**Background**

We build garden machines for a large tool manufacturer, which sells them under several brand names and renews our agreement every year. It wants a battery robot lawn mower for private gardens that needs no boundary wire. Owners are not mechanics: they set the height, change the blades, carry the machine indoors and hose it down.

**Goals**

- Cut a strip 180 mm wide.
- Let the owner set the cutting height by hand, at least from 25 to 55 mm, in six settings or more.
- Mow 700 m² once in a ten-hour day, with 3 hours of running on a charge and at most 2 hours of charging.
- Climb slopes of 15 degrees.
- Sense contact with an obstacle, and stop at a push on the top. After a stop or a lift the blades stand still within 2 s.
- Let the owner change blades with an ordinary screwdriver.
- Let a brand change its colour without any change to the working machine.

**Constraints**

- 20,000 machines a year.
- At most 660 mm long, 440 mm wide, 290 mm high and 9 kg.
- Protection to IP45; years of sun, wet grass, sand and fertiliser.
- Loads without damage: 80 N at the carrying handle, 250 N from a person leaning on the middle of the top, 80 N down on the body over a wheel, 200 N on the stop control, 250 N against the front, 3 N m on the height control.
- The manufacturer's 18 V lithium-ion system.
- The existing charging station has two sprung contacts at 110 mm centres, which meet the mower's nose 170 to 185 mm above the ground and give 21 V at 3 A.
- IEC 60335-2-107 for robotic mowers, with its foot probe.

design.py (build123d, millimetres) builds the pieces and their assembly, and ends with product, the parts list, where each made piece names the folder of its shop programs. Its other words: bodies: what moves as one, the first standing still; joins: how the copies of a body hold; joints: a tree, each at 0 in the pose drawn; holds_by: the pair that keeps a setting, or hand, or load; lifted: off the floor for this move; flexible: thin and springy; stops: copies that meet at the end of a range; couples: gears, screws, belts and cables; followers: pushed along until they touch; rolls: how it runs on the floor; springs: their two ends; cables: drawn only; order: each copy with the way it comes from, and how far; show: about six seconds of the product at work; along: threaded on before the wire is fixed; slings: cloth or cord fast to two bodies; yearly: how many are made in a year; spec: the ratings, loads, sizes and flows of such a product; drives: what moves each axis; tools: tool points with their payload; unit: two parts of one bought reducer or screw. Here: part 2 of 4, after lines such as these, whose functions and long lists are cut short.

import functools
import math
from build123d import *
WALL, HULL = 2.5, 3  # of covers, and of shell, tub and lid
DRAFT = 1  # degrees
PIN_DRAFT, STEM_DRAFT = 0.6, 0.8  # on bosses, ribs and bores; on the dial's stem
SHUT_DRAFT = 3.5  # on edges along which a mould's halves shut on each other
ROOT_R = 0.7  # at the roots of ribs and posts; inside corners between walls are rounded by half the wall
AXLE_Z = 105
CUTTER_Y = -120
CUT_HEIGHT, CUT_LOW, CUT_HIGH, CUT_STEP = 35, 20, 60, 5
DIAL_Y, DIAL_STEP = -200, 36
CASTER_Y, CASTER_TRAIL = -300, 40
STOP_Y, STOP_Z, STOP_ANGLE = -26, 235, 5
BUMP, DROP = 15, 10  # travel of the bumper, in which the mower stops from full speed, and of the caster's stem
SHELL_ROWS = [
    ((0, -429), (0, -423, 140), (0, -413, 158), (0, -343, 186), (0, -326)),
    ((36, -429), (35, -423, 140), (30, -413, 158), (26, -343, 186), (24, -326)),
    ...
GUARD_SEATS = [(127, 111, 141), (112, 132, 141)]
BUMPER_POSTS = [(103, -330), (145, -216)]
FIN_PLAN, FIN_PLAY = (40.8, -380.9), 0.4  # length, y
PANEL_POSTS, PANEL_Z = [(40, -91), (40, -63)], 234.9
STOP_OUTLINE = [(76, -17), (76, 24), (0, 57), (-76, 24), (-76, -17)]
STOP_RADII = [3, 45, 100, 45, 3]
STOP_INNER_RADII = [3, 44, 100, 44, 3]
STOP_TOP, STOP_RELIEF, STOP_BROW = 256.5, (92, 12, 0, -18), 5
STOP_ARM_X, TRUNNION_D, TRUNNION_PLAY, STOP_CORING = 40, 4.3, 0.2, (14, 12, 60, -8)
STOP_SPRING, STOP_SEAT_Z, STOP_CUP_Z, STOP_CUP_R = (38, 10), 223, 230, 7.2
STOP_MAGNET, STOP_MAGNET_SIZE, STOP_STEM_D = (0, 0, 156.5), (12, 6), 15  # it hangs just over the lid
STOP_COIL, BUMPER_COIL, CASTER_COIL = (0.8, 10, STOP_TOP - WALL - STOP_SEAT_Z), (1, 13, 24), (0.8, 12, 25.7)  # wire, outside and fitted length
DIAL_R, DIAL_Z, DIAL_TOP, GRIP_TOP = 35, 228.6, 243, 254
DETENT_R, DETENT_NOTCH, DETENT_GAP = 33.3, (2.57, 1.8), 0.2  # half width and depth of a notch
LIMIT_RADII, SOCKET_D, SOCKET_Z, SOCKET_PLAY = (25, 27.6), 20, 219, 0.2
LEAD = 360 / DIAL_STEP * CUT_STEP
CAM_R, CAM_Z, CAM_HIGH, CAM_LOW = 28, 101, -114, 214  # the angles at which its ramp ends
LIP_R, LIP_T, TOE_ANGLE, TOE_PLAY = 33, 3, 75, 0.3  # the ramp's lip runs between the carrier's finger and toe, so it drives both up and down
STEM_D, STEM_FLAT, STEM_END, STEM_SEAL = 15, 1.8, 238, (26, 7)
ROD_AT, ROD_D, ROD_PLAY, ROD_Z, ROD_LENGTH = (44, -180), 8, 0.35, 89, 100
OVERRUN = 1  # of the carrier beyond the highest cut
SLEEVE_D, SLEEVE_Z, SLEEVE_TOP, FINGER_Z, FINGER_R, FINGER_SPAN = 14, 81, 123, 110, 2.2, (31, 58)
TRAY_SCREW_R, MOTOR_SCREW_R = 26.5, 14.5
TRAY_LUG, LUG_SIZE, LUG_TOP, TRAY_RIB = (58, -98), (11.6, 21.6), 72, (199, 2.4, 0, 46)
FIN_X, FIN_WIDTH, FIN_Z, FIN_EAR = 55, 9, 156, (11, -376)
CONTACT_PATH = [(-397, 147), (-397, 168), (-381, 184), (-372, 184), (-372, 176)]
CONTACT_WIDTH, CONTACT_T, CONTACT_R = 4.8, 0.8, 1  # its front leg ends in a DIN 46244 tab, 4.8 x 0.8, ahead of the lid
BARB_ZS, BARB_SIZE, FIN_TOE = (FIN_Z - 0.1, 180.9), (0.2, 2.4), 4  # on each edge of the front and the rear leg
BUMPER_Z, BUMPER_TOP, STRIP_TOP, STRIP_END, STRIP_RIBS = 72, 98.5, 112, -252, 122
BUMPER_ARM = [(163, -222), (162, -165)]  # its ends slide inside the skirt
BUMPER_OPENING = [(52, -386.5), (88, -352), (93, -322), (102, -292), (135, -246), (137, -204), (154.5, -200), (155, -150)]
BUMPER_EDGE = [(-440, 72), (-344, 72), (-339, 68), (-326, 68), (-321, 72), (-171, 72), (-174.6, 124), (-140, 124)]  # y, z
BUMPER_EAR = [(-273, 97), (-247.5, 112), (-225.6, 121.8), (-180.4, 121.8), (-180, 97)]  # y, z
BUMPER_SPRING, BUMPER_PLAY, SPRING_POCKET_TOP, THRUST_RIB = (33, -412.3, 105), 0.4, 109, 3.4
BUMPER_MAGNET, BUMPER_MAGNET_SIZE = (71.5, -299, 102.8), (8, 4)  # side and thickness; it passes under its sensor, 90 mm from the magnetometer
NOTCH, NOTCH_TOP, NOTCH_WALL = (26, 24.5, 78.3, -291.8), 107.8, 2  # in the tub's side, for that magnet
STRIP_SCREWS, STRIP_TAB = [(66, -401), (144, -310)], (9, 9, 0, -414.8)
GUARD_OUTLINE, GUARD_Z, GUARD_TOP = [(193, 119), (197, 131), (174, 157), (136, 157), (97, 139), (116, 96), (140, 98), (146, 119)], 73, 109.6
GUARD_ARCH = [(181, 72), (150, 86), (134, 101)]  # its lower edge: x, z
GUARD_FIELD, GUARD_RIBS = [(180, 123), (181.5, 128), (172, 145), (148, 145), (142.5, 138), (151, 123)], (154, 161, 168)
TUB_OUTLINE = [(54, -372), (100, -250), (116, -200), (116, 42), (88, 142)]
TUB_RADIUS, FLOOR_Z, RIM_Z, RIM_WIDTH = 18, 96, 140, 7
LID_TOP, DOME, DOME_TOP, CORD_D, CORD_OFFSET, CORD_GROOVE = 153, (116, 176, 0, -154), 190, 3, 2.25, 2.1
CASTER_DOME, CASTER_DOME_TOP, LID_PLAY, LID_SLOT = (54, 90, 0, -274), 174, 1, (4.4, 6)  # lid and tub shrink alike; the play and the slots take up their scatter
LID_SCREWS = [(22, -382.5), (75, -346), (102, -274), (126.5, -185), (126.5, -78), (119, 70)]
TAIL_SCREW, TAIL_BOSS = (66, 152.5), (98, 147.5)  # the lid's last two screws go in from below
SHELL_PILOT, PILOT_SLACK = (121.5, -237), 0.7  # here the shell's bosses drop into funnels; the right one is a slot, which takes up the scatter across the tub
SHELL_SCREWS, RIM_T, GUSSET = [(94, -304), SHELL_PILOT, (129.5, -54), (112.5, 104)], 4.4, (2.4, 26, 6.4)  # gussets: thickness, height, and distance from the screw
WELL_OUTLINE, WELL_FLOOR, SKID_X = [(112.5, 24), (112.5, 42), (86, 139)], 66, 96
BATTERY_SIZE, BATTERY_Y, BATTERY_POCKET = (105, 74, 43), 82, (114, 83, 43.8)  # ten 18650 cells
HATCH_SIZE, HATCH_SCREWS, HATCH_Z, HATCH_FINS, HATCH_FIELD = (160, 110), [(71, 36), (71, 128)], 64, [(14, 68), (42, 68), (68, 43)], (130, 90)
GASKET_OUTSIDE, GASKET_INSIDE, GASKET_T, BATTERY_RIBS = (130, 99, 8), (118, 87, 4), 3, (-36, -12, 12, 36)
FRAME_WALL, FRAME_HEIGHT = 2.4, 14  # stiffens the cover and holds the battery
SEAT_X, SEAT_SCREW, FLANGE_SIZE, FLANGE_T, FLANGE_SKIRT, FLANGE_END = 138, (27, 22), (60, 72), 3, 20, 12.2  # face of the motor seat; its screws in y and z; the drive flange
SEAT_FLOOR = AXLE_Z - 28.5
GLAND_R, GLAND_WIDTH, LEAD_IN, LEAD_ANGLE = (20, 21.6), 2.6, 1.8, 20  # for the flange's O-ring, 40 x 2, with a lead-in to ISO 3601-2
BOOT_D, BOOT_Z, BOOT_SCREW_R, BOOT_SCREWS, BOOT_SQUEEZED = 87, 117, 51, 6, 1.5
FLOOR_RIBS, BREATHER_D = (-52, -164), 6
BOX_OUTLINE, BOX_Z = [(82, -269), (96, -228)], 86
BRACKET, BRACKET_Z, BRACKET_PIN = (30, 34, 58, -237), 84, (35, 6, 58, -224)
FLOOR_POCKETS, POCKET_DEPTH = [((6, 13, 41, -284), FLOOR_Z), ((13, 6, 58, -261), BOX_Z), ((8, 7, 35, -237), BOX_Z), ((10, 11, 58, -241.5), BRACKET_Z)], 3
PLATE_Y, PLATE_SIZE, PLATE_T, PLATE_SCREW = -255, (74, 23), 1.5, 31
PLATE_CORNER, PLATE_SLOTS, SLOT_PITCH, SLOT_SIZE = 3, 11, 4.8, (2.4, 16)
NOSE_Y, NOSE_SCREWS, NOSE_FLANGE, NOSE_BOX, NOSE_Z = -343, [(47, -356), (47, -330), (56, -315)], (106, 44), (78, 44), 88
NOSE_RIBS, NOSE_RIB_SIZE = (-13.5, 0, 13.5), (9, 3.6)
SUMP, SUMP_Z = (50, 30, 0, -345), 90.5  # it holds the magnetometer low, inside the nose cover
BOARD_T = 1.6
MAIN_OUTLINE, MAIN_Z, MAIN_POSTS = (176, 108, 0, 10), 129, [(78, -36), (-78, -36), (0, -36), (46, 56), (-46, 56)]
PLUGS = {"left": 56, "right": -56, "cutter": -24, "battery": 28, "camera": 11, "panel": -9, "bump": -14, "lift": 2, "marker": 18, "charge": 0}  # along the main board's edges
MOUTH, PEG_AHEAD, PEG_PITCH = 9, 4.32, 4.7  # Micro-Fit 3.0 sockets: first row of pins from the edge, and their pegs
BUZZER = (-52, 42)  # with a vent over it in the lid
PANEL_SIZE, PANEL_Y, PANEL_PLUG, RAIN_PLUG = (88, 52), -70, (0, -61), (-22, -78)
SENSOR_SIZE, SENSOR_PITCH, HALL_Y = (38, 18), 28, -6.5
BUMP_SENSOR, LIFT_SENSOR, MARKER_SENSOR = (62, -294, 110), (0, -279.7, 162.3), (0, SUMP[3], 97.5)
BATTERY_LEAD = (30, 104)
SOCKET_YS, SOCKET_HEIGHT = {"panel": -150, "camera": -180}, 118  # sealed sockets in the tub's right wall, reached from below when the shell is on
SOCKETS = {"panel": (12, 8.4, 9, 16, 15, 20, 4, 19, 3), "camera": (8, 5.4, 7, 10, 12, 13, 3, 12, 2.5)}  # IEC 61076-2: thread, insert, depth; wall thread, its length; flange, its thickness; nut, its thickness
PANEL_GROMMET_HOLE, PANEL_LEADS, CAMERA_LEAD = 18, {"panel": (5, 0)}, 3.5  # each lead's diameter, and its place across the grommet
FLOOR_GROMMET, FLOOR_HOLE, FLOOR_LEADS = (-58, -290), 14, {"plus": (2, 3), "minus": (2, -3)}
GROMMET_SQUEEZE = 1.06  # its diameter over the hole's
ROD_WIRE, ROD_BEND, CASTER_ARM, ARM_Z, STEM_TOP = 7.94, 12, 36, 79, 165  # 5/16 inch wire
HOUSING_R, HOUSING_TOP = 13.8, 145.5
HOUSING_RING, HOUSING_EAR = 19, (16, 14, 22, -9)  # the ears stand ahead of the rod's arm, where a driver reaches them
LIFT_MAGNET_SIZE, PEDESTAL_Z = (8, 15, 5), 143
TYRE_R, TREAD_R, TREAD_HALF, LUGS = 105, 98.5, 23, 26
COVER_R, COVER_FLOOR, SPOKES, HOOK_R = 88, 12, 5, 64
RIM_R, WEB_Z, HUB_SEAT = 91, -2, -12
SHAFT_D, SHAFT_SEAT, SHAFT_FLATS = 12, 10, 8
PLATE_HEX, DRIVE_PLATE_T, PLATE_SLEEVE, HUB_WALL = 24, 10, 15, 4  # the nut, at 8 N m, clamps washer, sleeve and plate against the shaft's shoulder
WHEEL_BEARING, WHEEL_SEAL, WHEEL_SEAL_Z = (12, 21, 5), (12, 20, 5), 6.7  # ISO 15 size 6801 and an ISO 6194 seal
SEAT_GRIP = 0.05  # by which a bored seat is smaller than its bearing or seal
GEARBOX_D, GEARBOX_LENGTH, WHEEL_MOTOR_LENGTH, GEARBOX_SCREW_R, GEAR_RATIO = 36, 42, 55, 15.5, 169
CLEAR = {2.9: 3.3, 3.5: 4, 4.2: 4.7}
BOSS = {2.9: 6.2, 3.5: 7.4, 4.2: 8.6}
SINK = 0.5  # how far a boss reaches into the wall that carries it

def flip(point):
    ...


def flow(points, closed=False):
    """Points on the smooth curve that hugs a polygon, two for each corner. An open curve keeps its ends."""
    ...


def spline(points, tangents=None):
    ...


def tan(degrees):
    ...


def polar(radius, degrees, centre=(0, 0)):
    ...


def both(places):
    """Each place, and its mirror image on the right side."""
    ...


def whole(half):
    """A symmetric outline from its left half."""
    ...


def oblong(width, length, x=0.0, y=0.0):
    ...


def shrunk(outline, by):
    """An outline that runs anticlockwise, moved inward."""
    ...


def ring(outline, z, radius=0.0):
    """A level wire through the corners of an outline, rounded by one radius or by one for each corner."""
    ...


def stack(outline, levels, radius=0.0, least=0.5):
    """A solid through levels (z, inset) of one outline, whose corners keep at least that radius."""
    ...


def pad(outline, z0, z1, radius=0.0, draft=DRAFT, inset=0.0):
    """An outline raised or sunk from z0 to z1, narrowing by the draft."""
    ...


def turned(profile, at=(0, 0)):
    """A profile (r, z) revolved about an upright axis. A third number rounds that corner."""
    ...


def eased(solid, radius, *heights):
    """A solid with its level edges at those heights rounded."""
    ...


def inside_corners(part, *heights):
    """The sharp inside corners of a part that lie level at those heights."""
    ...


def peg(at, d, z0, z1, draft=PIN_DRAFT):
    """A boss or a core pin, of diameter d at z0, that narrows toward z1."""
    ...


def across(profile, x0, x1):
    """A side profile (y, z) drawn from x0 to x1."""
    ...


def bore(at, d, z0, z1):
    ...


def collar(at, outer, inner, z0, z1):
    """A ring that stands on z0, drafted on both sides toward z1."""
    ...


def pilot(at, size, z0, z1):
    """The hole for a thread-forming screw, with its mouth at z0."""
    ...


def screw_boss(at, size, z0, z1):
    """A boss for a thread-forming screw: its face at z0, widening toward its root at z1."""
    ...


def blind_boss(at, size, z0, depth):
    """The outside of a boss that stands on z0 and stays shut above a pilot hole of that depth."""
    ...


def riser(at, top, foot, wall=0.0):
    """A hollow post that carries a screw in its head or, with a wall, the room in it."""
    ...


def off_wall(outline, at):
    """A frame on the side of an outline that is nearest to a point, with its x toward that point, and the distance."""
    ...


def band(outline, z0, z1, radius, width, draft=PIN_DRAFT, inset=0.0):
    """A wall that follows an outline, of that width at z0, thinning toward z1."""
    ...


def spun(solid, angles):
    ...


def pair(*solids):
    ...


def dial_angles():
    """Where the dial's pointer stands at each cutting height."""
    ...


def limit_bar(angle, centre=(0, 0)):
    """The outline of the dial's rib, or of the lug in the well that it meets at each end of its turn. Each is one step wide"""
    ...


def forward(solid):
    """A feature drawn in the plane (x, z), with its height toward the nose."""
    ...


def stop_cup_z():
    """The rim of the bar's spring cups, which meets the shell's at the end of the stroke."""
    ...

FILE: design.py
def make_stop_bar():
    knee, ceiling, foot, (d, t) = 247.4, STOP_TOP - WALL, STOP_MAGNET[2], STOP_MAGNET_SIZE
    crown = [(x, y - STOP_BROW * (y < 0)) for x, y in STOP_OUTLINE]
    with BuildPart() as bar:
        add(stack(crown, [(STOP_Z, 0), (247.5, 0.3), (250.5, 1.8), (251, 3.6), (STOP_TOP, 9)], STOP_RADII))
        add(pad(oblong(180, 100, 0, STOP_OUTLINE[0][1] + 50), STOP_Z, 260), mode=Mode.INTERSECT)
        add(stack(oblong(*STOP_RELIEF), [(252.2, 0), (258, -7)], 3), mode=Mode.SUBTRACT)
        add(eased(stack(STOP_OUTLINE, [(STOP_Z - 1, WALL - 0.1), (knee, WALL + 0.3), (ceiling, 10)], STOP_INNER_RADII, 1.4), WALL / 2, knee, ceiling), mode=Mode.SUBTRACT)
        add(pair(stack(oblong(*STOP_CORING), [(247, 0), (ceiling, 1.8)], 3)), mode=Mode.SUBTRACT)
        add([collar(at, 15, 10.4, STOP_TOP - 1, stop_cup_z()) for at in both([STOP_SPRING])])
        add(peg(STOP_MAGNET, STOP_STEM_D, foot, ceiling + SINK, -0.52))  # the stem that holds the magnet
        fillet(inside_corners(bar.part, ceiling).filter_by(lambda edge: edge.length > math.pi * 11), WALL / 2)  # the springs' seats stay flat
        add([peg(STOP_MAGNET, d + 0.25, foot, foot + t), peg(STOP_MAGNET, d - 0.5, foot, ceiling, 0.52)], mode=Mode.SUBTRACT)
        add(pair(pad(oblong(5.6, 14, STOP_ARM_X - 0.8, STOP_Y + 3.5), STOP_Z, STOP_Z + 6, draft=PIN_DRAFT)))
        with Locations(*[(side * (STOP_ARM_X + 3), STOP_Y, STOP_Z) for side in (1, -1)]):
            Cylinder(TRUNNION_D / 2, 8, rotation=(0, 90, 0))
    return bar.part


def stem_flat(z0, z1, gap=0.0):
    """What is taken from the stem's end to key the dial."""
    low, high = (stem_diameter(z) / 2 - STEM_FLAT + gap for z in (z0, z1))
    return across([(high, z1), (low, z0), (12, z0), (12, z1)], -12, 12)


def make_dial():
    def cap(wall):
        r, top = DIAL_R - wall, DIAL_TOP - wall
        return turned([(0, DIAL_Z - wall), (r, DIAL_Z - wall), (r - 0.3, top - 2.4), (r - 2.2 + wall / 2, top, wall / 2), (r - 5.5, top), (r - 7.5, top - 1.2), (0, top - 1.2)])

    def grip(wall):
        levels = [(DIAL_TOP - 4 - wall, 66, 20), (DIAL_TOP + 4, 60, 15.5), (GRIP_TOP - 1.5 - wall, 46, 13), (GRIP_TOP - wall, 38, 10)]
        return Solid.make_loft([ring(oblong(length - 2 * wall, width - 2 * wall), z, 3.6 - wall) for z, length, width in levels], ruled=True)

    socket = peg((0, 0), stem_diameter(SOCKET_Z) + 2 * SOCKET_PLAY, SOCKET_Z, 261, STEM_DRAFT).cut(stem_flat(SOCKET_Z - 2, 262, SOCKET_PLAY))
    foot, (half, deep) = SOCKET_D - 0.1, DETENT_NOTCH
    with BuildPart() as room:
        add([cap(2.4), grip(2.2)])
        add(peg((0, 0), foot, SOCKET_Z, 260, -PIN_DRAFT).cut(socket), mode=Mode.SUBTRACT)
        add(pad(limit_bar(90), DIAL_Z, 250, draft=-PIN_DRAFT), mode=Mode.SUBTRACT)
    with BuildPart() as dial:
        add([cap(0), grip(0)])
        add(peg((0, 0), foot, SOCKET_Z, DIAL_Z + 1, -PIN_DRAFT))
        add([room.part, socket & bore((0, 0), 20, SOCKET_Z, DIAL_Z)], mode=Mode.SUBTRACT)
        fillet(inside_corners(dial.part, DIAL_TOP - 1.2), 1.2)
        add(peg((0, 0), foot - 2.8, SOCKET_Z, SOCKET_Z + 6, 35), mode=Mode.SUBTRACT)  # leads the stem in
        notch = across([(-2 * half, DIAL_Z - deep), (2 * half, DIAL_Z - deep), (0, DIAL_Z + deep)], DETENT_R - 3, DETENT_R + 4)
        add(spun(notch, [180 - angle for angle in dial_angles()]), mode=Mode.SUBTRACT)
        add([across([(y - 0.7, 256), (y - 0.55, 249.8), (y + 0.55, 249.8), (y + 0.7, 256)], 23, 30) for y in (-2.6, 0, 2.6)], mode=Mode.SUBTRACT)  # the pointer
    return dial.part


def make_fin():
    (nose, _), (_, knee), (front, top), (tail, _), _ = CONTACT_PATH
    outer = [(nose + 0.1, FIN_Z), (nose + 0.3, knee - 0.1), (front + 0.3, top - 0.2), (tail + 4, top - 0.2), (tail + 11, top - 10), (tail + 12, FIN_Z)]
    with BuildPart() as fin:
        add([across(outer, -5, 5), pad(oblong(10, 8, 0, nose - 1), FIN_Z, FIN_Z + FIN_TOE)])
        add(pad(oblong(FIN_WIDTH, FIN_PLAN[0], 0, FIN_PLAN[1]), FIN_Z, 190, FIN_WIDTH / 2 - 0.3), mode=Mode.INTERSECT)
        with BuildSketch(Plane.XY.offset(FIN_Z)):
            with Locations((0, FIN_EAR[1])):
                SlotCenterToCenter(2 * FIN_EAR[0], 7.6)
                with GridLocations(2 * FIN_EAR[0], 0, 2, 1):
                    Circle(CLEAR[2.9] / 2, mode=Mode.SUBTRACT)
        extrude(amount=WALL)
        hollow = across(shrunk([(nose + 0.1, FIN_Z - 4), *outer[1:-1], (tail + 11.4, FIN_Z - 4)][::-1], 2), -5, 5)
        add(hollow & pad(oblong(FIN_WIDTH, FIN_PLAN[0], 0, FIN_PLAN[1]), FIN_Z - 2, 190, FIN_WIDTH / 2 - 0.3, inset=1.9), mode=Mode.SUBTRACT)
        slots = [(nose - CONTACT_T / 2, FIN_Z), (tail + CONTACT_T / 2, top - 6)]
        add([pad(oblong(CONTACT_WIDTH - 0.08, CONTACT_T - 0.08, 0, y), 190, z, draft=0) for y, z in slots], mode=Mode.SUBTRACT)
        add(pad(oblong(CONTACT_WIDTH + 2 * BARB_SIZE[0] + 0.1, CONTACT_T + 1, 0, tail + CONTACT_T / 2), BARB_ZS[1] + 0.1, FIN_Z - 1, draft=-PIN_DRAFT), mode=Mode.SUBTRACT)
        add(across([(tail - 1.5, top + 0.2), (tail + 0.2, top - 1.5), (tail + 0.2, top + 0.2)], -2.38, 2.38), mode=Mode.SUBTRACT)
    return fin.part


def make_contact():
    with BuildPart() as contact:
        with BuildSketch(Plane.YZ):
            with BuildLine():
                FilletPolyline(*CONTACT_PATH, radius=CONTACT_R)
                offset(amount=CONTACT_T, side=Side.LEFT)
            make_face()
        extrude(amount=CONTACT_WIDTH / 2, both=True)
        edge, (high, long) = CONTACT_WIDTH / 2, BARB_SIZE
        for y, z in zip((CONTACT_PATH[0][0] - CONTACT_T, CONTACT_PATH[-1][0]), BARB_ZS):
            add(pair(forward(pad([(edge, z - long), (edge + high, z), (edge, z)], -y - CONTACT_T, -y, draft=0))))
    return contact.part


def nose_line(inset, z):
    """The outline of the nose, from the right side to the left."""
    half = [row[0] for row in SHELL_ROWS[:9]] + BUMPER_ARM
    points = [(p.X, p.Y) for p in flow([*map(flip, half[:0:-1]), *half])]
    return spline([Vector(x, y, z) for x, y in shrunk([(-half[-1][0], -100), *points, (half[-1][0], -100)], inset)[1:-1]])


def nose_body(levels):
    lines = [nose_line(inset, z) for z, inset in levels]
    return Solid.make_loft([Wire([line, Edge.make_line(line @ 1, line @ 0)]) for line in lines], ruled=True)


def make_bumper():
    (x, y, _), (_, outside, length), plate = BUMPER_SPRING, BUMPER_COIL, BUMPER_TOP - WALL
    (mx, my, mz), (d, t) = BUMPER_MAGNET, BUMPER_MAGNET_SIZE
    rear = TUB_OUTLINE[0][1] + tub_lean(SPRING_POCKET_TOP) - BUMP + (SPRING_POCKET_TOP - plate) * tan(DRAFT)
    with BuildPart() as bumper:
        add(nose_body([(BUMPER_Z - 5, -0.2), (BUMPER_TOP - 1.2, 1.4), (BUMPER_TOP, 2.4)]))
        add(nose_body([(BUMPER_Z - 6, WALL - 0.3), (plate, WALL + 1.4)]), mode=Mode.SUBTRACT)
        add(pad(whole(BUMPER_OPENING), BUMPER_TOP + 1, BUMPER_TOP - 4, 4), mode=Mode.SUBTRACT)
        ears = nose_body([(plate + 0.5, 1.6), (123, 3.2)]).cut(nose_body([(plate, 5.2), (124, 4.8)]))
        add(ears & across(BUMPER_EAR, -200, 200))
        add(across([*BUMPER_EDGE, (-140, 50), (-440, 50)], -200, 200), mode=Mode.SUBTRACT)
        # Each spring is wedged in a pocket. A rib of the tub reaches it through a slot, and the pocket's end meets the tub at full stroke
        add(pair(pad(oblong(outside + 4.8, rear - y + 2.3, x, (rear + y - 2.3) / 2), plate, SPRING_POCKET_TOP)))
        add(pair(pad(oblong(outside + 0.6, length + 0.3, x, y + (length + 0.3) / 2), BUMPER_TOP, 115, draft=-PIN_DRAFT)), mode=Mode.SUBTRACT)
        add(pair(pad(oblong(THRUST_RIB + 0.6, 2 * BUMP + 2, x, y + length), plate - 1, 115, draft=-PIN_DRAFT)), mode=Mode.SUBTRACT)
        # The magnet's arm
        add([pad(oblong(40, t + 5, mx + 14.7, my), plate, BUMPER_TOP, 1.5), pad(oblong(d + 2.4, t + 2.8, mx, my), BUMPER_TOP - 1, mz + d / 2, 1), pad(oblong(34, 1.8, mx + 21, my), BUMPER_TOP - 1, mz + 2)])
        add(pad(oblong(d - 0.09, t - 0.09, mx, my), mz - d / 2, mz + d, draft=0), mode=Mode.SUBTRACT)
        add([pad(oblong(7.4, 7.8 + BUMP, px, py - BUMP / 2 - 0.5), 90, 100, 3.6, 0) for px, py in both(BUMPER_POSTS)], mode=Mode.SUBTRACT)
        add([bore(at, CLEAR[2.9], 90, 100) for at in both(STRIP_SCREWS)], mode=Mode.SUBTRACT)
    return bumper.part


def make_strip():
    line = nose_line(0, 0)
    start = next(k / 500 for k in range(500) if (line @ (k / 500)).Y < STRIP_END)
    places = [start + (1 - 2 * start) * (k + part) / STRIP_RIBS for k in range(STRIP_RIBS) for part in (0.1, 0.25, 0.75, 0.9)]
    stations = [(line @ t, Vector(0, 0, 1).cross(line % t)) for t in places]

    def section(z, inset):
        ribs = [p + way * (inset + (0 if k % 4 in (1, 2) else 0.7)) + Vector(0, 0, z) for k, (p, way) in enumerate(stations)]
        back = [p + way * (inset + 2.8) + Vector(0, 0, z) for p, way in [*stations[:-3:8], stations[-1]]]
        return Wire([*Wire.make_polygon([back[0], *ribs, back[-1]], close=False).edges(), spline(back[::-1])])

    with BuildPart() as strip:
        add(Solid.make_loft([section(BUMPER_TOP, 2.8), section(STRIP_TOP, 8.6)], ruled=True))
        add(across([(y - 0.3, z + 0.4) for y, z in BUMPER_EAR], -200, 200), mode=Mode.SUBTRACT)  # its ends run out over the bumper's ears
        for x, y in both(STRIP_SCREWS):
            point, way = min(stations, key=lambda station: (station[0] - Vector(x, y)).length)
            root, side = point + way * 9.9, Vector(way.Y, -way.X) * 4.6
            tip = Vector(x, y) + way * 4.6
            add(pad([(p.X, p.Y) for p in (root + side, tip + side, tip - side, root - side)], STRIP_TOP, STRIP_TOP - 2))
            add(screw_boss((x, y), 2.9, BUMPER_TOP, STRIP_TOP - 1.5))
        add(pad(oblong(*STRIP_TAB), STRIP_TOP, STRIP_TOP - WALL, 1))  # it takes the gate, under the shell
    return strip.part


@functools.cache
def make_left_guard():
    def block(wall):
        return stack(GUARD_OUTLINE, [(GUARD_Z - wall, wall), (GUARD_TOP - 3 - wall, wall + 1.2), (GUARD_TOP - wall, wall + 2.5)], 6)

    slope = across([(156, GUARD_Z + 8), (147, GUARD_TOP + 1), (170, GUARD_TOP + 1), (170, GUARD_Z + 8)], 90, 210)
    flank = forward(pad([(197, GUARD_Z + 4), (210, GUARD_Z + 4), (210, GUARD_TOP + 1), (183, GUARD_TOP + 1)], -170, -90, draft=0))
    with BuildPart() as room:
        add(block(WALL))
        add([slope.moved(Location((0, -2.8, 0))), flank.moved(Location((-2.8, 0, 0)))], mode=Mode.SUBTRACT)
        add([riser(seat, seat[2], 100, WALL) for seat in GUARD_SEATS])
        add([pad(oblong(1.5, 70, x, 140), GUARD_Z + 1, GUARD_TOP, draft=-0.55) for x in GUARD_RIBS], mode=Mode.SUBTRACT)
    with BuildPart() as guard:
        add(block(0))
        add([slope, flank], mode=Mode.SUBTRACT)
        add([pad(GUARD_FIELD, GUARD_TOP - 0.5, GUARD_TOP + 1, 4, 20), *(pad(oblong(3, 8, x, 151.2), GUARD_Z, GUARD_TOP - 9, 1, 1.5) for x in GUARD_RIBS)])
        add(pad(GUARD_FIELD, GUARD_TOP + 1.1, GUARD_TOP - 0.6, 4, 20, 2.2), mode=Mode.SUBTRACT)
        add([riser(seat, seat[2], GUARD_TOP - 1) for seat in GUARD_SEATS])
        add(room.part, mode=Mode.SUBTRACT)
        add(forward(pad([(90, 60), (GUARD_ARCH[0][0], 60), *GUARD_ARCH, (90, GUARD_ARCH[-1][1])], -170, -90, draft=0)), mode=Mode.SUBTRACT)
        add([bore(seat, CLEAR[4.2], 130, 150) for seat in GUARD_SEATS], mode=Mode.SUBTRACT)
    return guard.part


def make_right_guard():
    with BuildPart() as guard:
        add(make_left_guard())
        mirror(about=Plane.YZ, mode=Mode.REPLACE)
    return guard.part


# ---------------------------------------------------------------- Chassis


def tub_outline():
    return whole(TUB_OUTLINE)


def tub_lean(z):
    """How far the tub's wall lies inside its outline at that height."""
    return (RIM_Z - z) * tan(2)


def ear(at, r, z0, z1):
    """A lug round a screw, which widens into the rim's flange."""
    frame, reach = off_wall(tub_outline(), at)
    return frame * pad([(4, -1.8 * r), (reach + r, -0.8 * r), (reach + r, 0.8 * r), (4, 1.8 * r)], z0, z1, [1, 0.75 * r, 0.75 * r, 1])


def gussets(at):
    """The two ribs under an ear that carries the shell."""
    (frame, reach), (thick, high, apart), top = off_wall(tub_outline(), at), GUSSET, RIM_Z - RIM_T + SINK
    web = forward(pad([(-2, top), (-2, top - high), (reach + 2, top - 1), (reach + 2, top)], -10, 10, draft=0))
    return [frame * (web & pad(oblong(60, thick, 0, y), top, top - high, draft=PIN_DRAFT)) for y in (apart, -apart)]


def slack(at):
    """How far the funnel and the hole for a screw of the shell are drawn out to each side."""
    return PILOT_SLACK * (at == flip(SHELL_PILOT))


def funnel(at):
    """It leads a boss of the shell to its seat."""
    r = BOSS[4.2] / 2 + 0.25
    if not slack(at):
        return turned([(r, RIM_Z - 1), (7.2, RIM_Z - 1), (7.1, RIM_Z + 5), (r + 1.8, RIM_Z + 5), (r + 0.05, RIM_Z + 2)], at)
    slot = oblong(2 * (r + slack(at)), 2 * r, *at)
    return stack(slot, [(RIM_Z - 1, r - 7.2), (RIM_Z + 5, r - 7.1)], r - 0.1).cut(stack(slot, [(RIM_Z - 1, 0), (RIM_Z + 2, -0.05), (RIM_Z + 5, -1.8)], r - 0.1))


def rim_boss(at, foot):
    """The boss of a lid screw, tied to the wall."""
    frame, reach = off_wall(tub_outline(), at)
    return [peg(at, 8.6, RIM_Z - 1, foot), frame * pad(oblong(reach, 2.6, reach / 2 - 2.8), RIM_Z - 1, foot + 1, draft=PIN_DRAFT)]

def thrust_rib():
    """The left bumper spring bears on its edge."""
    (x, y, z), (_, outside, length), top = BUMPER_SPRING, BUMPER_COIL, RIM_Z
    edge = [(y + length + (z + outside / 2 - level) * tan(PIN_DRAFT), level) for level in (top, BUMPER_TOP)]
    side = across([*edge, (edge[1][0] + 2, FLOOR_Z - 1), (TUB_OUTLINE[0][1] + 1, FLOOR_Z - 1), (TUB_OUTLINE[0][1] + 3, BUMPER_TOP), (TUB_OUTLINE[0][1] + 3, top)], x - 5, x + 5)
    return side & pad(oblong(THRUST_RIB, 80, x, y + length), top, FLOOR_Z - 1, draft=PIN_DRAFT)


def floor_rib(length, y, height):
    """A rib across the tub's floor, with rounded roots. It ends in the wall of a boss that it meets."""
    floor = FLOOR_Z + HULL
    rib = pad(oblong(length, 2, 0, y), floor - 1, floor + height, draft=PIN_DRAFT).fuse(pad(oblong(length + 2, 4, 0, y), floor - 1, floor, draft=0)).solid()
    return rib.fillet(ROOT_R, inside_corners(rib, floor)).cut(*(bore(at, 5, floor - 1, BOOT_Z) for at in boot_screws()))


def wall_socket(name):
    """The seat of a socket on the tub's right wall, with z outward and x the way that its plug's lead leaves."""
    seat = (tub_lean(SOCKET_HEIGHT) - TUB_OUTLINE[2][0], SOCKET_YS[name], SOCKET_HEIGHT)
    return Plane(seat, x_dir=(0, 1 if name == "panel" else -1, 0), z_dir=(-1, 0, -tan(2))).location


def socket_hole(name):
    return SOCKETS[name][3] + 0.5


def sideways(solid):
    """A feature drawn round the z axis, laid along the left half of the axle."""
    return solid.moved(Location((0, 0, AXLE_Z), (0, 90, 0)))


def seat_screws():
    """The four screws of a drive flange, across the axle."""
    return [(sz * SEAT_SCREW[1], sy * SEAT_SCREW[0]) for sz in (1, -1) for sy in (1, -1)]


def sensor_screws(sensor, angle=0):
    return [polar(SENSOR_PITCH / 2, angle + turn, sensor) for turn in (0, 180)]


def boot_angles():
    return [360 / BOOT_SCREWS * k for k in range(BOOT_SCREWS)]


def boot_screws():
    return [polar(BOOT_SCREW_R, angle, (0, CUTTER_Y)) for angle in boot_angles()]


def lug_outline(wider=0.0, shift=0.0):
    return oblong(LUG_SIZE[0] + wider, LUG_SIZE[1] + wider, TRAY_LUG[0], TRAY_LUG[1] + shift)


def lug_pocket(wall=0.0):
    """The pocket in which a lug of the tray runs, and which takes a knock on the tray off the guide rods; with a wall, its outside."""
    return pad(lug_outline(2.2, CUTTER_Y), BOX_Z - 2, CUT_HIGH + LUG_TOP + 1.5 + wall, 2, PIN_DRAFT, -wall)


def motor_bore():
    """The core of the left motor seat, with the gland and the lead-in for its O-ring."""
    (spigot, gland), floor = GLAND_R, SEAT_X - LEAD_IN - GLAND_WIDTH
    mouth = gland + LEAD_IN * tan(LEAD_ANGLE)
    return sideways(turned([(0, 108), (19.8, 108), (spigot + 0.15, floor), (gland - 0.03, floor), (gland, SEAT_X - LEAD_IN, 1), (mouth, SEAT_X, 0.3), (mouth + 0.5, SEAT_X), (mouth + 0.5, SEAT_X + 1), (0, SEAT_X + 1)]))


def housing_screws():
    return both([(HOUSING_EAR[2], CASTER_Y + HOUSING_EAR[3])])


def caster_tower(wall=0.0):
    """The blind pocket for the caster's housing and magnet or, with a wall, its outside."""
    r, step, ceiling = HOUSING_R + 0.3 + wall, HOUSING_TOP + 0.5 + wall, STEM_TOP + 1.5 + wall
    foot = FLOOR_Z + (1 if wall else -1)
    return turned([(0, foot), (r, foot), (r - (step - FLOOR_Z) * tan(PIN_DRAFT), step), (8.5 + wall, step), (8.3 + wall, ceiling), (0, ceiling)], (0, CASTER_Y))


def tub_body(wall=0.0):
    """The tub's outside or, with a wall, the room in it: hull, battery well, front box, sump, brackets, motor troughs and motor seats."""
    top, knee = RIM_Z + bool(wall), FLOOR_Z + wall + 2
    hull = stack(tub_outline(), [(top, wall + tub_lean(top)), (knee, wall + tub_lean(knee)), (knee - 2, wall + tub_lean(knee) + 2)], TUB_RADIUS)
    well = stack(whole(WELL_OUTLINE), [(FLOOR_Z + wall + 4, wall), (WELL_FLOOR + wall, wall + 1)], [8, 16, 16, 16, 16, 8])
    box = pad(whole(BOX_OUTLINE), FLOOR_Z + wall + 1, BOX_Z + wall, 5, 2, wall)
    trough = sideways(turned([(0, 28 + wall), (17.5 - wall, 28 + wall), (21.5 - wall, 31 + wall), (21.5 - wall, 105), (0, 105)]))
    seat = pad(oblong(17, 68, 108.5, 0), RIM_Z + 1 if wall else RIM_Z - 3, SEAT_FLOOR + wall, 3 + wall, PIN_DRAFT, wall * 1.2)
    sump = pad(oblong(*SUMP), FLOOR_Z + wall + 1, SUMP_Z + min(wall, WALL), 5, 2, min(wall, WALL))
    bracket = pad(oblong(*BRACKET), FLOOR_Z + wall + 1, BRACKET_Z + wall, 1.5 + wall, inset=wall)
    return [hull, well, box, sump, *pair(bracket, trough, seat)]


@functools.cache
def tub_moulding():
    cutter, breather, floor, hole = (0, CUTTER_Y), (0, PLATE_Y), FLOOR_Z + HULL, CLEAR[4.2] + 0.8
    battery, roof = oblong(*BATTERY_POCKET[:2], 0, BATTERY_Y), WELL_FLOOR + BATTERY_POCKET[2]
    with BuildPart() as room:
        add(tub_body(HULL))
        add([eased(pad(battery, WELL_FLOOR, roof + HULL, 4, PIN_DRAFT, -HULL), 1.5 * HULL, roof + HULL), *pair(lug_pocket(HULL)), peg(cutter, BOOT_D + 5.4, FLOOR_Z, BOOT_Z), peg(breather, 18, BOX_Z, BOX_Z + 2 * HULL)], mode=Mode.SUBTRACT)
        add([blind_boss(at, 3.5, WELL_FLOOR, 11) for at in both(HATCH_SCREWS)] + [blind_boss(at, 3.5, FLOOR_Z, 11) for at in housing_screws()], mode=Mode.SUBTRACT)
        add([blind_boss(at, 2.9, FLOOR_Z, 9) for at in both(NOSE_SCREWS)] + [blind_boss((x, PLATE_Y), 2.9, BOX_Z, 10) for x in (PLATE_SCREW, -PLATE_SCREW)], mode=Mode.SUBTRACT)
        add(pair(*(pad(oblong(*plan), z, z + POCKET_DEPTH + WALL, 1, inset=-WALL) for plan, z in FLOOR_POCKETS)), mode=Mode.SUBTRACT)
        add(pad(oblong(*NOTCH), FLOOR_Z, NOTCH_TOP + NOTCH_WALL, 1, inset=-NOTCH_WALL), mode=Mode.SUBTRACT)
    with BuildPart() as tub:
        add(tub_body())
        add(stack(tub_outline(), [(RIM_Z - RIM_T, -RIM_WIDTH + 0.1), (RIM_Z, -RIM_WIDTH)], TUB_RADIUS))
        fillet(inside_corners(tub.part, RIM_Z - RIM_T), HULL / 2)
        fillet(inside_corners(tub.part, FLOOR_Z).filter_by(lambda edge: edge.center().Y < WELL_OUTLINE[0][1] + 1), HULL / 2)
        add([ear(at, 4.5, RIM_Z, RIM_Z - RIM_T) for at in both([*LID_SCREWS, TAIL_SCREW])] + [ear(at, 7.5 + slack(at), RIM_Z, RIM_Z - RIM_T) for at in both(SHELL_SCREWS)])
        add([part for at in both(LID_SCREWS) for part in rim_boss(at, RIM_Z - 12)] + pair(*rim_boss(TAIL_SCREW, TAIL_BOSS[0])))
        add([rib for at in both(SHELL_SCREWS) for rib in gussets(at)])
        add([funnel(at) for at in both([SHELL_PILOT])])
        add(pair(pad(lug_outline(6.8, CUTTER_Y), FLOOR_Z + 1, BRACKET_Z, 4, PIN_DRAFT), pad(oblong(*BRACKET_PIN), FLOOR_Z + 1, BRACKET_Z + 1, 1.5)))  # the tray's brackets
        add(pair(thrust_rib()))
        add(room.part, mode=Mode.SUBTRACT)
        fillet(inside_corners(tub.part, WELL_FLOOR + HULL, BOX_Z + HULL, SUMP_Z + WALL, SEAT_FLOOR + HULL).filter_by(lambda edge: not edge.is_closed), HULL / 2)
        fillet(inside_corners(tub.part, floor).sort_by(SortBy.LENGTH)[-1], HULL / 2)  # round the bellows' well
        # Tower, posts and ribs on the floor
        add(caster_tower(2.2))
        add([screw_boss(at, 3.5, MAIN_Z, (roof if at[1] > WELL_OUTLINE[0][1] else FLOOR_Z) + 1.5) for at in MAIN_POSTS])
        add([blind_boss(at, 2.9, SUMP_Z + 1, MARKER_SENSOR[2] - SUMP_Z - 3) for at in sensor_screws(MARKER_SENSOR)] + [blind_boss(at, 2.9, floor - 1, BUMP_SENSOR[2] - floor - 1) for at in sensor_screws(BUMP_SENSOR, 90)])
        add([pilot(at, 2.9, MARKER_SENSOR[2], SUMP_Z + 1.5) for at in sensor_screws(MARKER_SENSOR)] + [pilot(at, 2.9, BUMP_SENSOR[2], floor + 1) for at in sensor_screws(BUMP_SENSOR, 90)], mode=Mode.SUBTRACT)
        add([post for at in sensor_screws(LIFT_SENSOR) for post in (peg(at, 11, floor - 1, PEDESTAL_Z), screw_boss(at, 2.9, LIFT_SENSOR[2], PEDESTAL_Z - 1))])
        add([peg(at, 6, FLOOR_Z - 1, PEDESTAL_Z - WALL) for at in sensor_screws(LIFT_SENSOR)], mode=Mode.SUBTRACT)
        add([peg(at, 13.4, FLOOR_Z + 1, CUT_LOW + SLEEVE_Z) for at in both([ROD_AT])] + [peg(at, 13.4, FLOOR_Z + 1, ROD_Z - HULL) for at in both([ROD_AT])])
        fillet(inside_corners(tub.part, WELL_FLOOR + HULL, floor, roof + HULL).filter_by(lambda edge: edge.is_closed and edge.length > math.pi * BOSS[2.9]), ROOT_R)
        add([screw_boss(at, 3.5, BOOT_Z + BOOT_SQUEEZED, floor - 1) for at in boot_screws()])
        add([tie.moved(Location(cutter)) for tie in spun(pad(oblong(4, 3.6, BOOT_SCREW_R - 4.3), floor - 1, BOOT_Z - 2, draft=PIN_DRAFT), boot_angles())])
        add([floor_rib(84, CASTER_Y, 12), *(floor_rib(224, y, 7) for y in FLOOR_RIBS)])
        add(collar((0, DIAL_Y), 19.7, 15, floor - 1, floor + 9))
        # Skids beside the battery cover
        add(pair(across([(40, WELL_FLOOR + 1), (52, WELL_FLOOR - 7), (66, WELL_FLOOR - 7), (80, WELL_FLOOR + 1)], SKID_X - 6, SKID_X + 6) & pad(oblong(2.2, 60, SKID_X, 60), WELL_FLOOR + 1, 50)))
        # Motor seats
        add(pair(sideways(peg((0, 0), 47, 115.5, SEAT_X)), *(sideways(screw_boss(at, 4.2, SEAT_X, 115.5)) for at in seat_screws())))
        add(pair(motor_bore()), mode=Mode.SUBTRACT)
        # Openings
        add([eased(pad(battery, WELL_FLOOR - 1, roof, 4, PIN_DRAFT), HULL / 2, roof), *pair(lug_pocket()), peg(cutter, BOOT_D + 0.5, FLOOR_Z - 1, BOOT_Z + 1)], mode=Mode.SUBTRACT)
        add([caster_tower(), peg(breather, 12, BOX_Z - 1, BOX_Z + HULL), pad(oblong(*NOTCH), FLOOR_Z - 1, NOTCH_TOP, 1)], mode=Mode.SUBTRACT)
        add(pair(*(pad(oblong(*plan), z - 1, z + POCKET_DEPTH, 1) for plan, z in FLOOR_POCKETS)), mode=Mode.SUBTRACT)
        add(stack(tub_outline(), [(RIM_Z - CORD_GROOVE, -4), (RIM_Z + 1, -4.2)], TUB_RADIUS).cut(stack(tub_outline(), [(RIM_Z - 3, -0.5), (RIM_Z + 2, -0.2)], TUB_RADIUS)), mode=Mode.SUBTRACT)  # seal groove
        add([pilot(at, 3.5, RIM_Z, 120) for at in both(LID_SCREWS)] + [peg(at, 5.2, RIM_Z, TAIL_BOSS[0]) for at in both([TAIL_SCREW])], mode=Mode.SUBTRACT)
        add([pad(oblong(hole + 2 * slack(at), hole, *at), 130, RIM_Z, hole / 2 - 0.1, 0) if slack(at) else bore(at, hole, 130, RIM_Z) for at in both(SHELL_SCREWS)], mode=Mode.SUBTRACT)
        add([pilot(at, 3.5, WELL_FLOOR, WELL_FLOOR + 11) for at in both(HATCH_SCREWS)] + [pilot(at, 3.5, FLOOR_Z, FLOOR_Z + 11) for at in housing_screws()], mode=Mode.SUBTRACT)
        add([pilot(at, 2.9, FLOOR_Z, FLOOR_Z + 9) for at in both(NOSE_SCREWS)] + [pilot((x, PLATE_Y), 2.9, BOX_Z, BOX_Z + 10) for x in (PLATE_SCREW, -PLATE_SCREW)], mode=Mode.SUBTRACT)
        add([bore(at, ROD_D - 0.06, ROD_Z, 110) for at in both([ROD_AT])], mode=Mode.SUBTRACT)
        add([bore(FLOOR_GROMMET, FLOOR_HOLE, 90, 100), bore(BATTERY_LEAD, 16, roof - 1, roof + 4)], mode=Mode.SUBTRACT)
    return tub.part


def make_tub():
    with BuildPart() as tub:
        add(tub_moulding())
        add(bore((0, PLATE_Y), BREATHER_D, BOX_Z, BOX_Z + 2 * HULL), mode=Mode.SUBTRACT)
        add([wall_socket(name) * bore((0, 0), socket_hole(name), -HULL - 1, 1) for name in SOCKETS], mode=Mode.SUBTRACT)
    return tub.part


def make_lid():
    domes, inset, rod_stop = [(oblong(*DOME), DOME_TOP, 24), (oblong(*CASTER_DOME), CASTER_DOME_TOP, 14)], HULL + LID_PLAY, CUT_HIGH + OVERRUN + SLEEVE_TOP
    with BuildPart() as room:
        add(stack(tub_outline(), [(RIM_Z - 4, inset + HULL - 0.2), (LID_TOP - HULL, inset + HULL + 0.4)], TUB_RADIUS))
        add([eased(pad(plan, LID_TOP - HULL - 1, top - HULL, radius, 3, HULL), HULL / 2, top - HULL) for plan, top, radius in domes])
        add([peg((0, DIAL_Y), 31, DOME_TOP, DOME_TOP - 9), *(peg(at, 13.4, DOME_TOP, rod_stop) for at in both([ROD_AT]))], mode=Mode.SUBTRACT)
    with BuildPart() as lid:
        add(stack(tub_outline(), [(RIM_Z - 3, inset + 0.8), (RIM_Z, inset), (RIM_Z, -RIM_WIDTH), (RIM_Z + HULL, -RIM_WIDTH + 0.1), (RIM_Z + HULL, inset), (LID_TOP - 1.5, inset + 0.4), (LID_TOP, inset + 1.9)], TUB_RADIUS))
        for plan, top, radius in domes:
            add(eased(pad(plan, LID_TOP - 1, top, radius, 3), 1.5 * HULL, top))
            fillet(inside_corners(lid.part, RIM_Z + HULL, LID_TOP), HULL / 2)
        add([ear(at, 5, RIM_Z, RIM_Z + HULL) for at in both(LID_SCREWS)] + [ear(at, 4.5, RIM_Z, RIM_Z + HULL) for at in both([TAIL_SCREW])])
        add([peg(at, BOSS[3.5], RIM_Z + 1, TAIL_BOSS[1]) for at in both([TAIL_SCREW])] + [peg(at, 13, DOME_TOP - 1, DOME_TOP + 3.6) for at in both([ROD_AT])])
        add(room.part, mode=Mode.SUBTRACT)
        fillet(inside_corners(lid.part, LID_TOP - HULL), HULL / 2)
        fillet(inside_corners(lid.part, DOME_TOP - HULL, DOME_TOP), ROOT_R)
        add([bore((0, DIAL_Y), STEM_SEAL[0] - 0.05, DOME_TOP - STEM_SEAL[1], 195), bore((0, DIAL_Y), STEM_D + 0.6, 175, 195), bore(BUZZER, BREATHER_D, 145, 160)], mode=Mode.SUBTRACT)
        add([part for at in both([ROD_AT]) for part in (bore(at, ROD_D + 0.3, 170, ROD_Z + ROD_LENGTH + 0.4), peg(at, ROD_D + 2.3, rod_stop, rod_stop + 3, 35))], mode=Mode.SUBTRACT)
        add([pad(oblong(*LID_SLOT, *at), 135, 145, LID_SLOT[0] / 2 - 0.1, 0) for at in both(LID_SCREWS)] + [pilot(at, 3.5, RIM_Z, 150) for at in both([TAIL_SCREW])], mode=Mode.SUBTRACT)
    return lid.part


def make_cord_seal():
    path = ring(shrunk(tub_outline(), -CORD_OFFSET), 0, TUB_RADIUS + CORD_OFFSET)
    with BuildPart() as seal:
        with BuildSketch(Plane(path @ 0, z_dir=path % 0)):
            Circle(CORD_D / 2)
        sweep(path=path)
    return seal.part


def grommet(hole, leads):
    """Its hole squeezes it shut on the leads. The knife cuts through which they are laid in are left out"""
    r, waist = hole / 2, hole / 2 * GROMMET_SQUEEZE
    with BuildPart() as plug:
        add(turned([(0, -HULL - 3), (r - 0.8, -HULL - 3), (r + 1.2, -HULL - 0.6), (r + 1.2, -HULL), (waist, -HULL), (waist, 0), (r + 2.5, 0), (r + 2.5, 2), (0, 2)]))
        add([bore((x, 0), d, -HULL - 4, 3) for d, x in leads.values()], mode=Mode.SUBTRACT)
    return plug.part


def make_panel_grommet():
    with BuildPart() as plug:
        add(grommet(PANEL_GROMMET_HOLE, PANEL_LEADS))
        add(collar((0, 0), PANEL_GROMMET_HOLE - 4, PANEL_LEADS["panel"][0] + 4, -HULL - 3, -0.5), mode=Mode.SUBTRACT)  # leaves a sleeve round the lead
    return plug.part


def make_floor_grommet():
    return grommet(FLOOR_HOLE, FLOOR_LEADS)


def make_battery_cover():
    outline, top = oblong(*HATCH_SIZE, 0, BATTERY_Y), HATCH_Z
    with BuildPart() as cover:
        add(pad(outline, top, top - WALL, 7, 3))
        add(band(oblong(*HATCH_FIELD, 0, BATTERY_Y), top - WALL - 0.1, top - WALL + 0.4, 6, 1.2, 20), mode=Mode.SUBTRACT)
        gasket, battery = (oblong(*size[:2], 0, BATTERY_Y) for size in (GASKET_OUTSIDE, BATTERY_SIZE))
        add(pad(battery, top - 1, top + FRAME_HEIGHT, 5, PIN_DRAFT, -0.8 - FRAME_WALL).cut(pad(battery, top - 2, top + FRAME_HEIGHT + 1, 5, -PIN_DRAFT, -0.8)))
        fillet(inside_corners(cover.part, top), WALL / 2)
        add([pad(oblong(2, 56, x, BATTERY_Y), top - 1, WELL_FLOOR) for x in BATTERY_RIBS])  # the battery lies on them
        add([peg(at, 8, top - 1, WELL_FLOOR) for at in both(HATCH_SCREWS)])
        add(pad(gasket, top - 1, top + 1, 8, inset=-1.7).cut(pad(gasket, top + 2, top - 2, 8, inset=-0.2)))  # keeps the gasket in place
        for x, y in both(HATCH_FINS):
            fin = across([(y, top - 2), (y + 30, top - 11), (y + 38, top - 11), (y + 47, top - 2)], x - 3, x + 3)
            add(fin & pad(oblong(2, 80, x, y + 24), top - 2, top - 12))
        fillet(inside_corners(cover.part, top - WALL), ROOT_R)
        add([bore(at, CLEAR[3.5], 55, 70) for at in both(HATCH_SCREWS)], mode=Mode.SUBTRACT)
    return cover.part


def make_battery_gasket():
    with BuildPart() as gasket:
        with BuildSketch():
            RectangleRounded(*GASKET_OUTSIDE)
            RectangleRounded(*GASKET_INSIDE, mode=Mode.SUBTRACT)
        extrude(amount=GASKET_T)
    return gasket.part


def make_nose_cover():
    box, (width, height), (x, y) = oblong(*NOSE_BOX, 0, NOSE_Y), NOSE_RIB_SIZE, NOSE_SCREWS[-1]

    def ribs(wall):
        levels = [(NOSE_Z + 1 + wall, wall), (NOSE_Z - 0.5 * height + wall, wall + 0.5), (NOSE_Z - 0.85 * height + wall, wall + 1.3), (NOSE_Z - height + wall, wall / 2 + 2.6)]
        return [stack(oblong(NOSE_BOX[0] - 3, width, 0, NOSE_Y + k), levels, 4) for k in NOSE_RIBS]

    with BuildPart() as cover:
        add([pad(oblong(*NOSE_FLANGE, 0, NOSE_Y), FLOOR_Z, FLOOR_Z - WALL, 5), pad(box, FLOOR_Z - 1, NOSE_Z, 4, 4, 0.3), *ribs(0)])
        add(pair(pad([(x - 14, y - 9), (x - 4, y - 16), (x + 6, y - 1), (x + 1, y + 7)], FLOOR_Z, FLOOR_Z - WALL, [1, 1, 4, 4])))
        add([pad(box, FLOOR_Z + 1, NOSE_Z + 2, 4, 4, 2.2), *ribs(1.9)], mode=Mode.SUBTRACT)
        add([bore(at, CLEAR[2.9], 90, 100) for at in both(NOSE_SCREWS)], mode=Mode.SUBTRACT)
    return cover.part


def make_slotted_plate():
    with BuildPart() as plate:
        with BuildSketch():
            RectangleRounded(*PLATE_SIZE, PLATE_CORNER)
            with GridLocations(SLOT_PITCH, 0, PLATE_SLOTS, 1):
                SlotOverall(SLOT_SIZE[1], SLOT_SIZE[0], rotation=90, mode=Mode.SUBTRACT)
            with GridLocations(2 * PLATE_SCREW, 0, 2, 1):
                Circle(CLEAR[2.9] / 2, mode=Mode.SUBTRACT)
        extrude(amount=PLATE_T)
    return plate.part


def board(size, holes, d):
    with BuildPart() as blank:
        with BuildSketch():
            RectangleRounded(*size, 2)
            with Locations(*holes):
                Circle(d / 2, mode=Mode.SUBTRACT)
        extrude(amount=BOARD_T)
    return blank.part


MAIN_HOLES = [(x - MAIN_OUTLINE[2], y - MAIN_OUTLINE[3]) for x, y in MAIN_POSTS]
PANEL_HOLES = [(x, y - PANEL_Y) for x, y in both(PANEL_POSTS)]
SENSOR_HOLES = sensor_screws((0, 0))


def make_main_board():
    x, y = (side / 2 - MOUTH + PEG_AHEAD for side in MAIN_OUTLINE[:2])
    pegs = [(PLUGS["battery"], y), (-x, PLUGS["charge"] - MAIN_OUTLINE[3]), *((PLUGS[motor] + side * PEG_PITCH / 2, -y) for motor in ("left", "right", "cutter") for side in (1, -1))]
    with BuildPart() as main:
        add(board(MAIN_OUTLINE[:2], MAIN_HOLES, 3.7))
        add([bore(at, 3, 0, BOARD_T) for at in pegs], mode=Mode.SUBTRACT)
    return main.part


def make_panel_board():
    return board(PANEL_SIZE, PANEL_HOLES, 3.2)


def make_sensor_board():
    return board(SENSOR_SIZE, SENSOR_HOLES, 3.2)


def make_marker_board():
    return board(SENSOR_SIZE, SENSOR_HOLES, 3.2)


# ---------------------------------------------------------------- Wheel drives, drawn round the z axis


def gearbox_screws():
    return [polar(GEARBOX_SCREW_R, angle) for angle in range(45, 360, 90)]


def seat_wall(d, floor, mouth):
    """The wall (r, z) of a bored seat for a bearing or seal of that diameter."""
    return [((d - SEAT_GRIP) / 2, z) for z in (floor, mouth)]


def make_drive_flange():
    block, end, (spigot, gland) = oblong(*FLANGE_SIZE), FLANGE_END, GLAND_R
    with BuildPart() as flange:
        add(stack(block, [(-FLANGE_SKIRT, 0), (FLANGE_T - 1, 0.4), (FLANGE_T, 1.4)], 5))
        add(eased(pad(block, -FLANGE_SKIRT - 1, 0, 5, DRAFT, 2.1), 1, 0), mode=Mode.SUBTRACT)
        # A step on the spigot pushes the O-ring past the lead-in of the tub's seat
        add(turned([(18.1, 1), (gland - 0.2, 1), (gland - 0.2, -LEAD_IN), (spigot, -LEAD_IN, 0.3), (spigot, -LEAD_IN - 5.5), (spigot - 0.5, -LEAD_IN - 7), (18.3, -LEAD_IN - 7)]))
        add(peg((0, 0), 25, 2, end))
        # The bearing lies between the gearbox and a shoulder, whose bore passes the sleeve that backs its inner ring
        bearing, seal = seat_wall(WHEEL_BEARING[1], 0.5, WHEEL_BEARING[2]), seat_wall(WHEEL_SEAL[1], WHEEL_SEAL_Z, end - 0.5)
        add(turned([(0, 0), (11, 0), *bearing, (9.1, WHEEL_BEARING[2]), (9, WHEEL_SEAL_Z), *seal, (10.5, end), (0, end)]), mode=Mode.SUBTRACT)
        add([bore(at, CLEAR[4.2], -1, 4) for at in seat_screws()] + [bore(at, 3.3, -0.5, 4) for at in gearbox_screws()], mode=Mode.SUBTRACT)
    return flange.part


def double_d(d, flats, z0, z1):
    return bore((0, 0), d, z0, z1) & pad(oblong(flats, 2 * d), z0, z1, draft=0)


def hexagon(flats):
    return [polar(flats / math.sqrt(3), angle) for angle in range(0, 360, 60)]


def make_drive_plate():
    with BuildPart() as plate:
        add([pad(hexagon(PLATE_HEX), 0, DRIVE_PLATE_T, 1.5, 0), bore((0, 0), PLATE_SLEEVE, 0, DRIVE_PLATE_T + HUB_WALL)])
        add(double_d(SHAFT_SEAT + 0.1, SHAFT_FLATS + 0.1, -1, DRIVE_PLATE_T + HUB_WALL + 1), mode=Mode.SUBTRACT)
    return plate.part


def spoke_angles(start=0):
    return [start + 360 / SPOKES * k for k in range(SPOKES)]


@functools.cache
def make_rim():
    web, outer = WEB_Z + WALL, TREAD_HALF - 3
    with BuildPart() as rim:
        barrel = [(RIM_R - 2.5, WEB_Z, WALL / 2), (RIM_R - 2.2, -TREAD_HALF), (RIM_R - 0.2, -TREAD_HALF), (RIM_R, 0), (RIM_R - 0.2, outer), (RIM_R - 2.2, outer), (RIM_R - 2.5, web, WALL / 2)]
        add(turned([(4.2, HUB_SEAT), (19, HUB_SEAT), (29, WEB_Z, WALL / 2), *barrel, (28, web, 1.5 * WALL), (19, HUB_SEAT + HUB_WALL, WALL / 2), (4.2, HUB_SEAT + HUB_WALL)]))
        add(pad(hexagon(PLATE_HEX + 6.4), HUB_SEAT + 1, -TREAD_HALF, 4, PIN_DRAFT))
        add(pad(hexagon(PLATE_HEX + 0.1), HUB_SEAT, -TREAD_HALF - 1, 1.5, -0.5), mode=Mode.SUBTRACT)
        add(peg((0, 0), PLATE_SLEEVE + 0.3, HUB_SEAT - 1, HUB_SEAT + HUB_WALL + 1), mode=Mode.SUBTRACT)
        rib = forward(pad([(14.2, -15), (RIM_R - 1.5, -15), (RIM_R - 1.5, WEB_Z + 1), (29, WEB_Z + 1), (18.5, HUB_SEAT + 1), (14.2, HUB_SEAT + 1)], -2, 2, draft=0)) & pad(oblong(200, 2), WEB_Z + 1, -16, draft=PIN_DRAFT)
        add(spun(rib, spoke_angles()))
        fillet(inside_corners(rim.part, WEB_Z), ROOT_R)
        add(spun(pad(oblong(3.6, 11.4, HOOK_R + 1.8), WEB_Z - 1, web + 1, draft=0), spoke_angles(36)), mode=Mode.SUBTRACT)  # slots for the cover's hooks
    return rim.part


def make_tyre():
    outer = TREAD_HALF - 3
    with BuildPart() as tyre:
        add(turned([(RIM_R - 0.2, -TREAD_HALF), (TREAD_R - 1.4, -TREAD_HALF), (TREAD_R - 0.4, 1 - TREAD_HALF), (TREAD_R, 0), (TREAD_R - 0.4, TREAD_HALF - 1), (TREAD_R - 1.4, TREAD_HALF), (RIM_R - 1.9, TREAD_HALF), (RIM_R - 2, outer), (RIM_R - 0.2, outer), (RIM_R, 0)]))
        for side, start in ((1, 0), (-1, 180 / LUGS)):
            sections = [(0, TYRE_R, 3), (side * (TREAD_HALF - 2.5), TYRE_R - 0.3, 2.7), (side * (TREAD_HALF - 0.3), TYRE_R - 2.4, 2.6)]
            lug = Solid.make_loft([ring([(TREAD_R - 2.5, -root), (tip, -root + 1.6), (tip, root - 1.6), (TREAD_R - 2.5, root)], z) for z, tip, root in sections], ruled=True)
            add(spun(lug, [start + 360 / LUGS * k for k in range(LUGS)]))
    return tyre.part


def cover_window():
    """The window between two spokes; its outer wall is also the inner face of a hook."""
    return pad([(34, -5), (HOOK_R + 0.05, -17), (HOOK_R + 0.05, 17), (34, 5)], WEB_Z - 0.25, COVER_FLOOR + 3, 2, -PIN_DRAFT)


def make_wheel_cover():
    top, floor, seat = TREAD_HALF, COVER_FLOOR, WEB_Z + WALL

    def star(z, hub, waist, tip):
        points = [p for angle in spoke_angles() for p in (polar(math.hypot(83, tip), angle - math.degrees(math.atan2(tip, 83))), polar(math.hypot(83, tip), angle + math.degrees(math.atan2(tip, 83))), polar(hub, angle + 36 - waist), polar(hub, angle + 36 + waist))]
        return ring(points, z)

    def spokes(wall):
        return Solid.make_loft([star(floor - 1 - 1.5 * wall, 31 - 0.6 * wall, 7, 14 - 0.6 * wall), star(top - 1.5 - wall, 25 - 1.1 * wall, 8, 8 - wall)], ruled=True)

    def dish(wall):
        foot = [(0, seat - wall), (COVER_R - 0.8 - wall, seat - wall), (COVER_R - wall, seat + 0.8 - wall)]  # its chamfer clears the rim's round corner
        crest = [(COVER_R - 0.3 - wall, top - 1 - wall, wall / 2), (COVER_R - 1.3 - wall, top - wall, wall / 4), (COVER_R - 6.5 + wall, top - wall, wall / 4)]
        return turned([*foot, *crest, (COVER_R - 8 + wall, top - 3 - wall), (COVER_R - 10 + wall, floor + 4 - wall), (HOOK_R + 4, floor - wall), (0, floor - wall)])

    flute = Solid.make_loft([ring([(27, -1.2), (70, -0.6), (70, 0.6), (27, 1.2)], top - 2.6), ring([(22, -9.4), (77, -4), (77, 4), (22, 9.4)], top - 1)], ruled=True)
    hook = forward(pad([(HOOK_R + 1.75, floor - 1), (HOOK_R - 0.8, floor - 1), (HOOK_R - 0.8, WEB_Z - 0.9), (HOOK_R + 0.6, WEB_Z - 4), (HOOK_R + 1.5, WEB_Z - 4)], -7, 7, draft=0)) & pad(oblong(200, 11.8), floor - 1, WEB_Z - 5, draft=SHUT_DRAFT)
    with BuildPart() as cover:
        add([dish(0), spokes(0)])
        fillet(inside_corners(cover.part, floor), 1)
        add([dish(2.2), eased(spokes(2.2), 1.1, top - 3.7)], mode=Mode.SUBTRACT)
        add(spun(flute, spoke_angles()), mode=Mode.SUBTRACT)
        add(spun(hook, spoke_angles(36)))
        add(spun(cover_window(), spoke_angles(36)), mode=Mode.SUBTRACT)
    return cover.part


# ---------------------------------------------------------------- Lift and cutter


def stem_diameter(z):
    """The cam's stem, which has its full size in the lid's seal."""
    return STEM_D - 2 * (z - DOME_TOP + 3.5) * tan(STEM_DRAFT)


def ramp_height(angle):
    """The cam's ramp, which lies under the carrier's finger at 90 degrees."""
    return CUT_HEIGHT + FINGER_Z - stand_off(CAM_R - 3.2) + (90 - angle) * LEAD / 360


def stand_off(r):
    """How far the middle of the finger or toe stands over or under the ramp that it touches at that radius."""
    return FINGER_R * math.hypot(1, LEAD / (2 * math.pi * r))


def wound(profile, start, end):
    """A profile (r, height over the ramp) swept up the ramp, from one angle to a smaller one."""
    path = Edge.make_helix(LEAD, (start - end) * LEAD / 360, CAM_R, lefthand=True)
    solid = Solid.sweep(Face(Wire.make_polygon([(r, 0, z) for r, z in profile])), path, is_frenet=True)
    return solid.rotate(Axis.Z, start).moved(Location((0, 0, ramp_height(start))))

def make_cam():
    """Turned down until the carrier rests on the tub, it stands ready for the dial, which is then at its own stop."""
    high, low, floor, shoulder, key = CAM_HIGH, CAM_LOW, FLOOR_Z + HULL, DOME_TOP - 9.5, stem_diameter(STEM_END) / 2 - STEM_FLAT
    with BuildPart() as cam:
        sleeve = [(12.6, CAM_Z), (CAM_R - 0.7, CAM_Z), (CAM_R, ramp_height(high)), (CAM_R - 2.8, ramp_height(high)), (CAM_R - 3.5, CAM_Z + 3, WALL / 2), (12.6, CAM_Z + 3, WALL / 2)]
        stem = [(11.8, shoulder), (stem_diameter(shoulder) / 2, shoulder), (stem_diameter(STEM_END - 3) / 2, STEM_END - 3), (5.3, STEM_END), (0, STEM_END), (0, STEM_END - WALL), (2.7, STEM_END - WALL), (2.95, SOCKET_Z - 4), (4.4, SOCKET_Z - 6), (5, shoulder - 2.5), (9.3, shoulder - 2.5), (10, floor)]
        add(turned([(12.5, floor), *sleeve, *stem]))
        add([stem_flat(SOCKET_Z - 1.5, 240), across([(key + 0.3, STEM_END - 3.5), (key + 5, STEM_END - 3.5), (key + 5, STEM_END + 1), (key - 1.8, STEM_END + 1)], -8, 8)], mode=Mode.SUBTRACT)
        add(wound([(CAM_R - 1.5, -LIP_T), (LIP_R, -LIP_T), (LIP_R - 0.2, 1), (CAM_R - 1.5, 1)], low - 7, high + 1))
        add(wound([(20, 0), (LIP_R + 3, 0), (LIP_R + 3, 49), (20, 49)], low, high - 5), mode=Mode.SUBTRACT)
        add(pad(oblong(14, 9, 26, 0), ramp_height(low) - 1, 178, draft=-SHUT_DRAFT).rotate(Axis.Z, low + 5), mode=Mode.SUBTRACT)
    return cam.part


def tray_screws():
    return [polar(TRAY_SCREW_R, angle) for angle in range(45, 360, 90)]


def motor_screws():
    return [polar(MOTOR_SCREW_R, angle) for angle in range(0, 360, 90)]
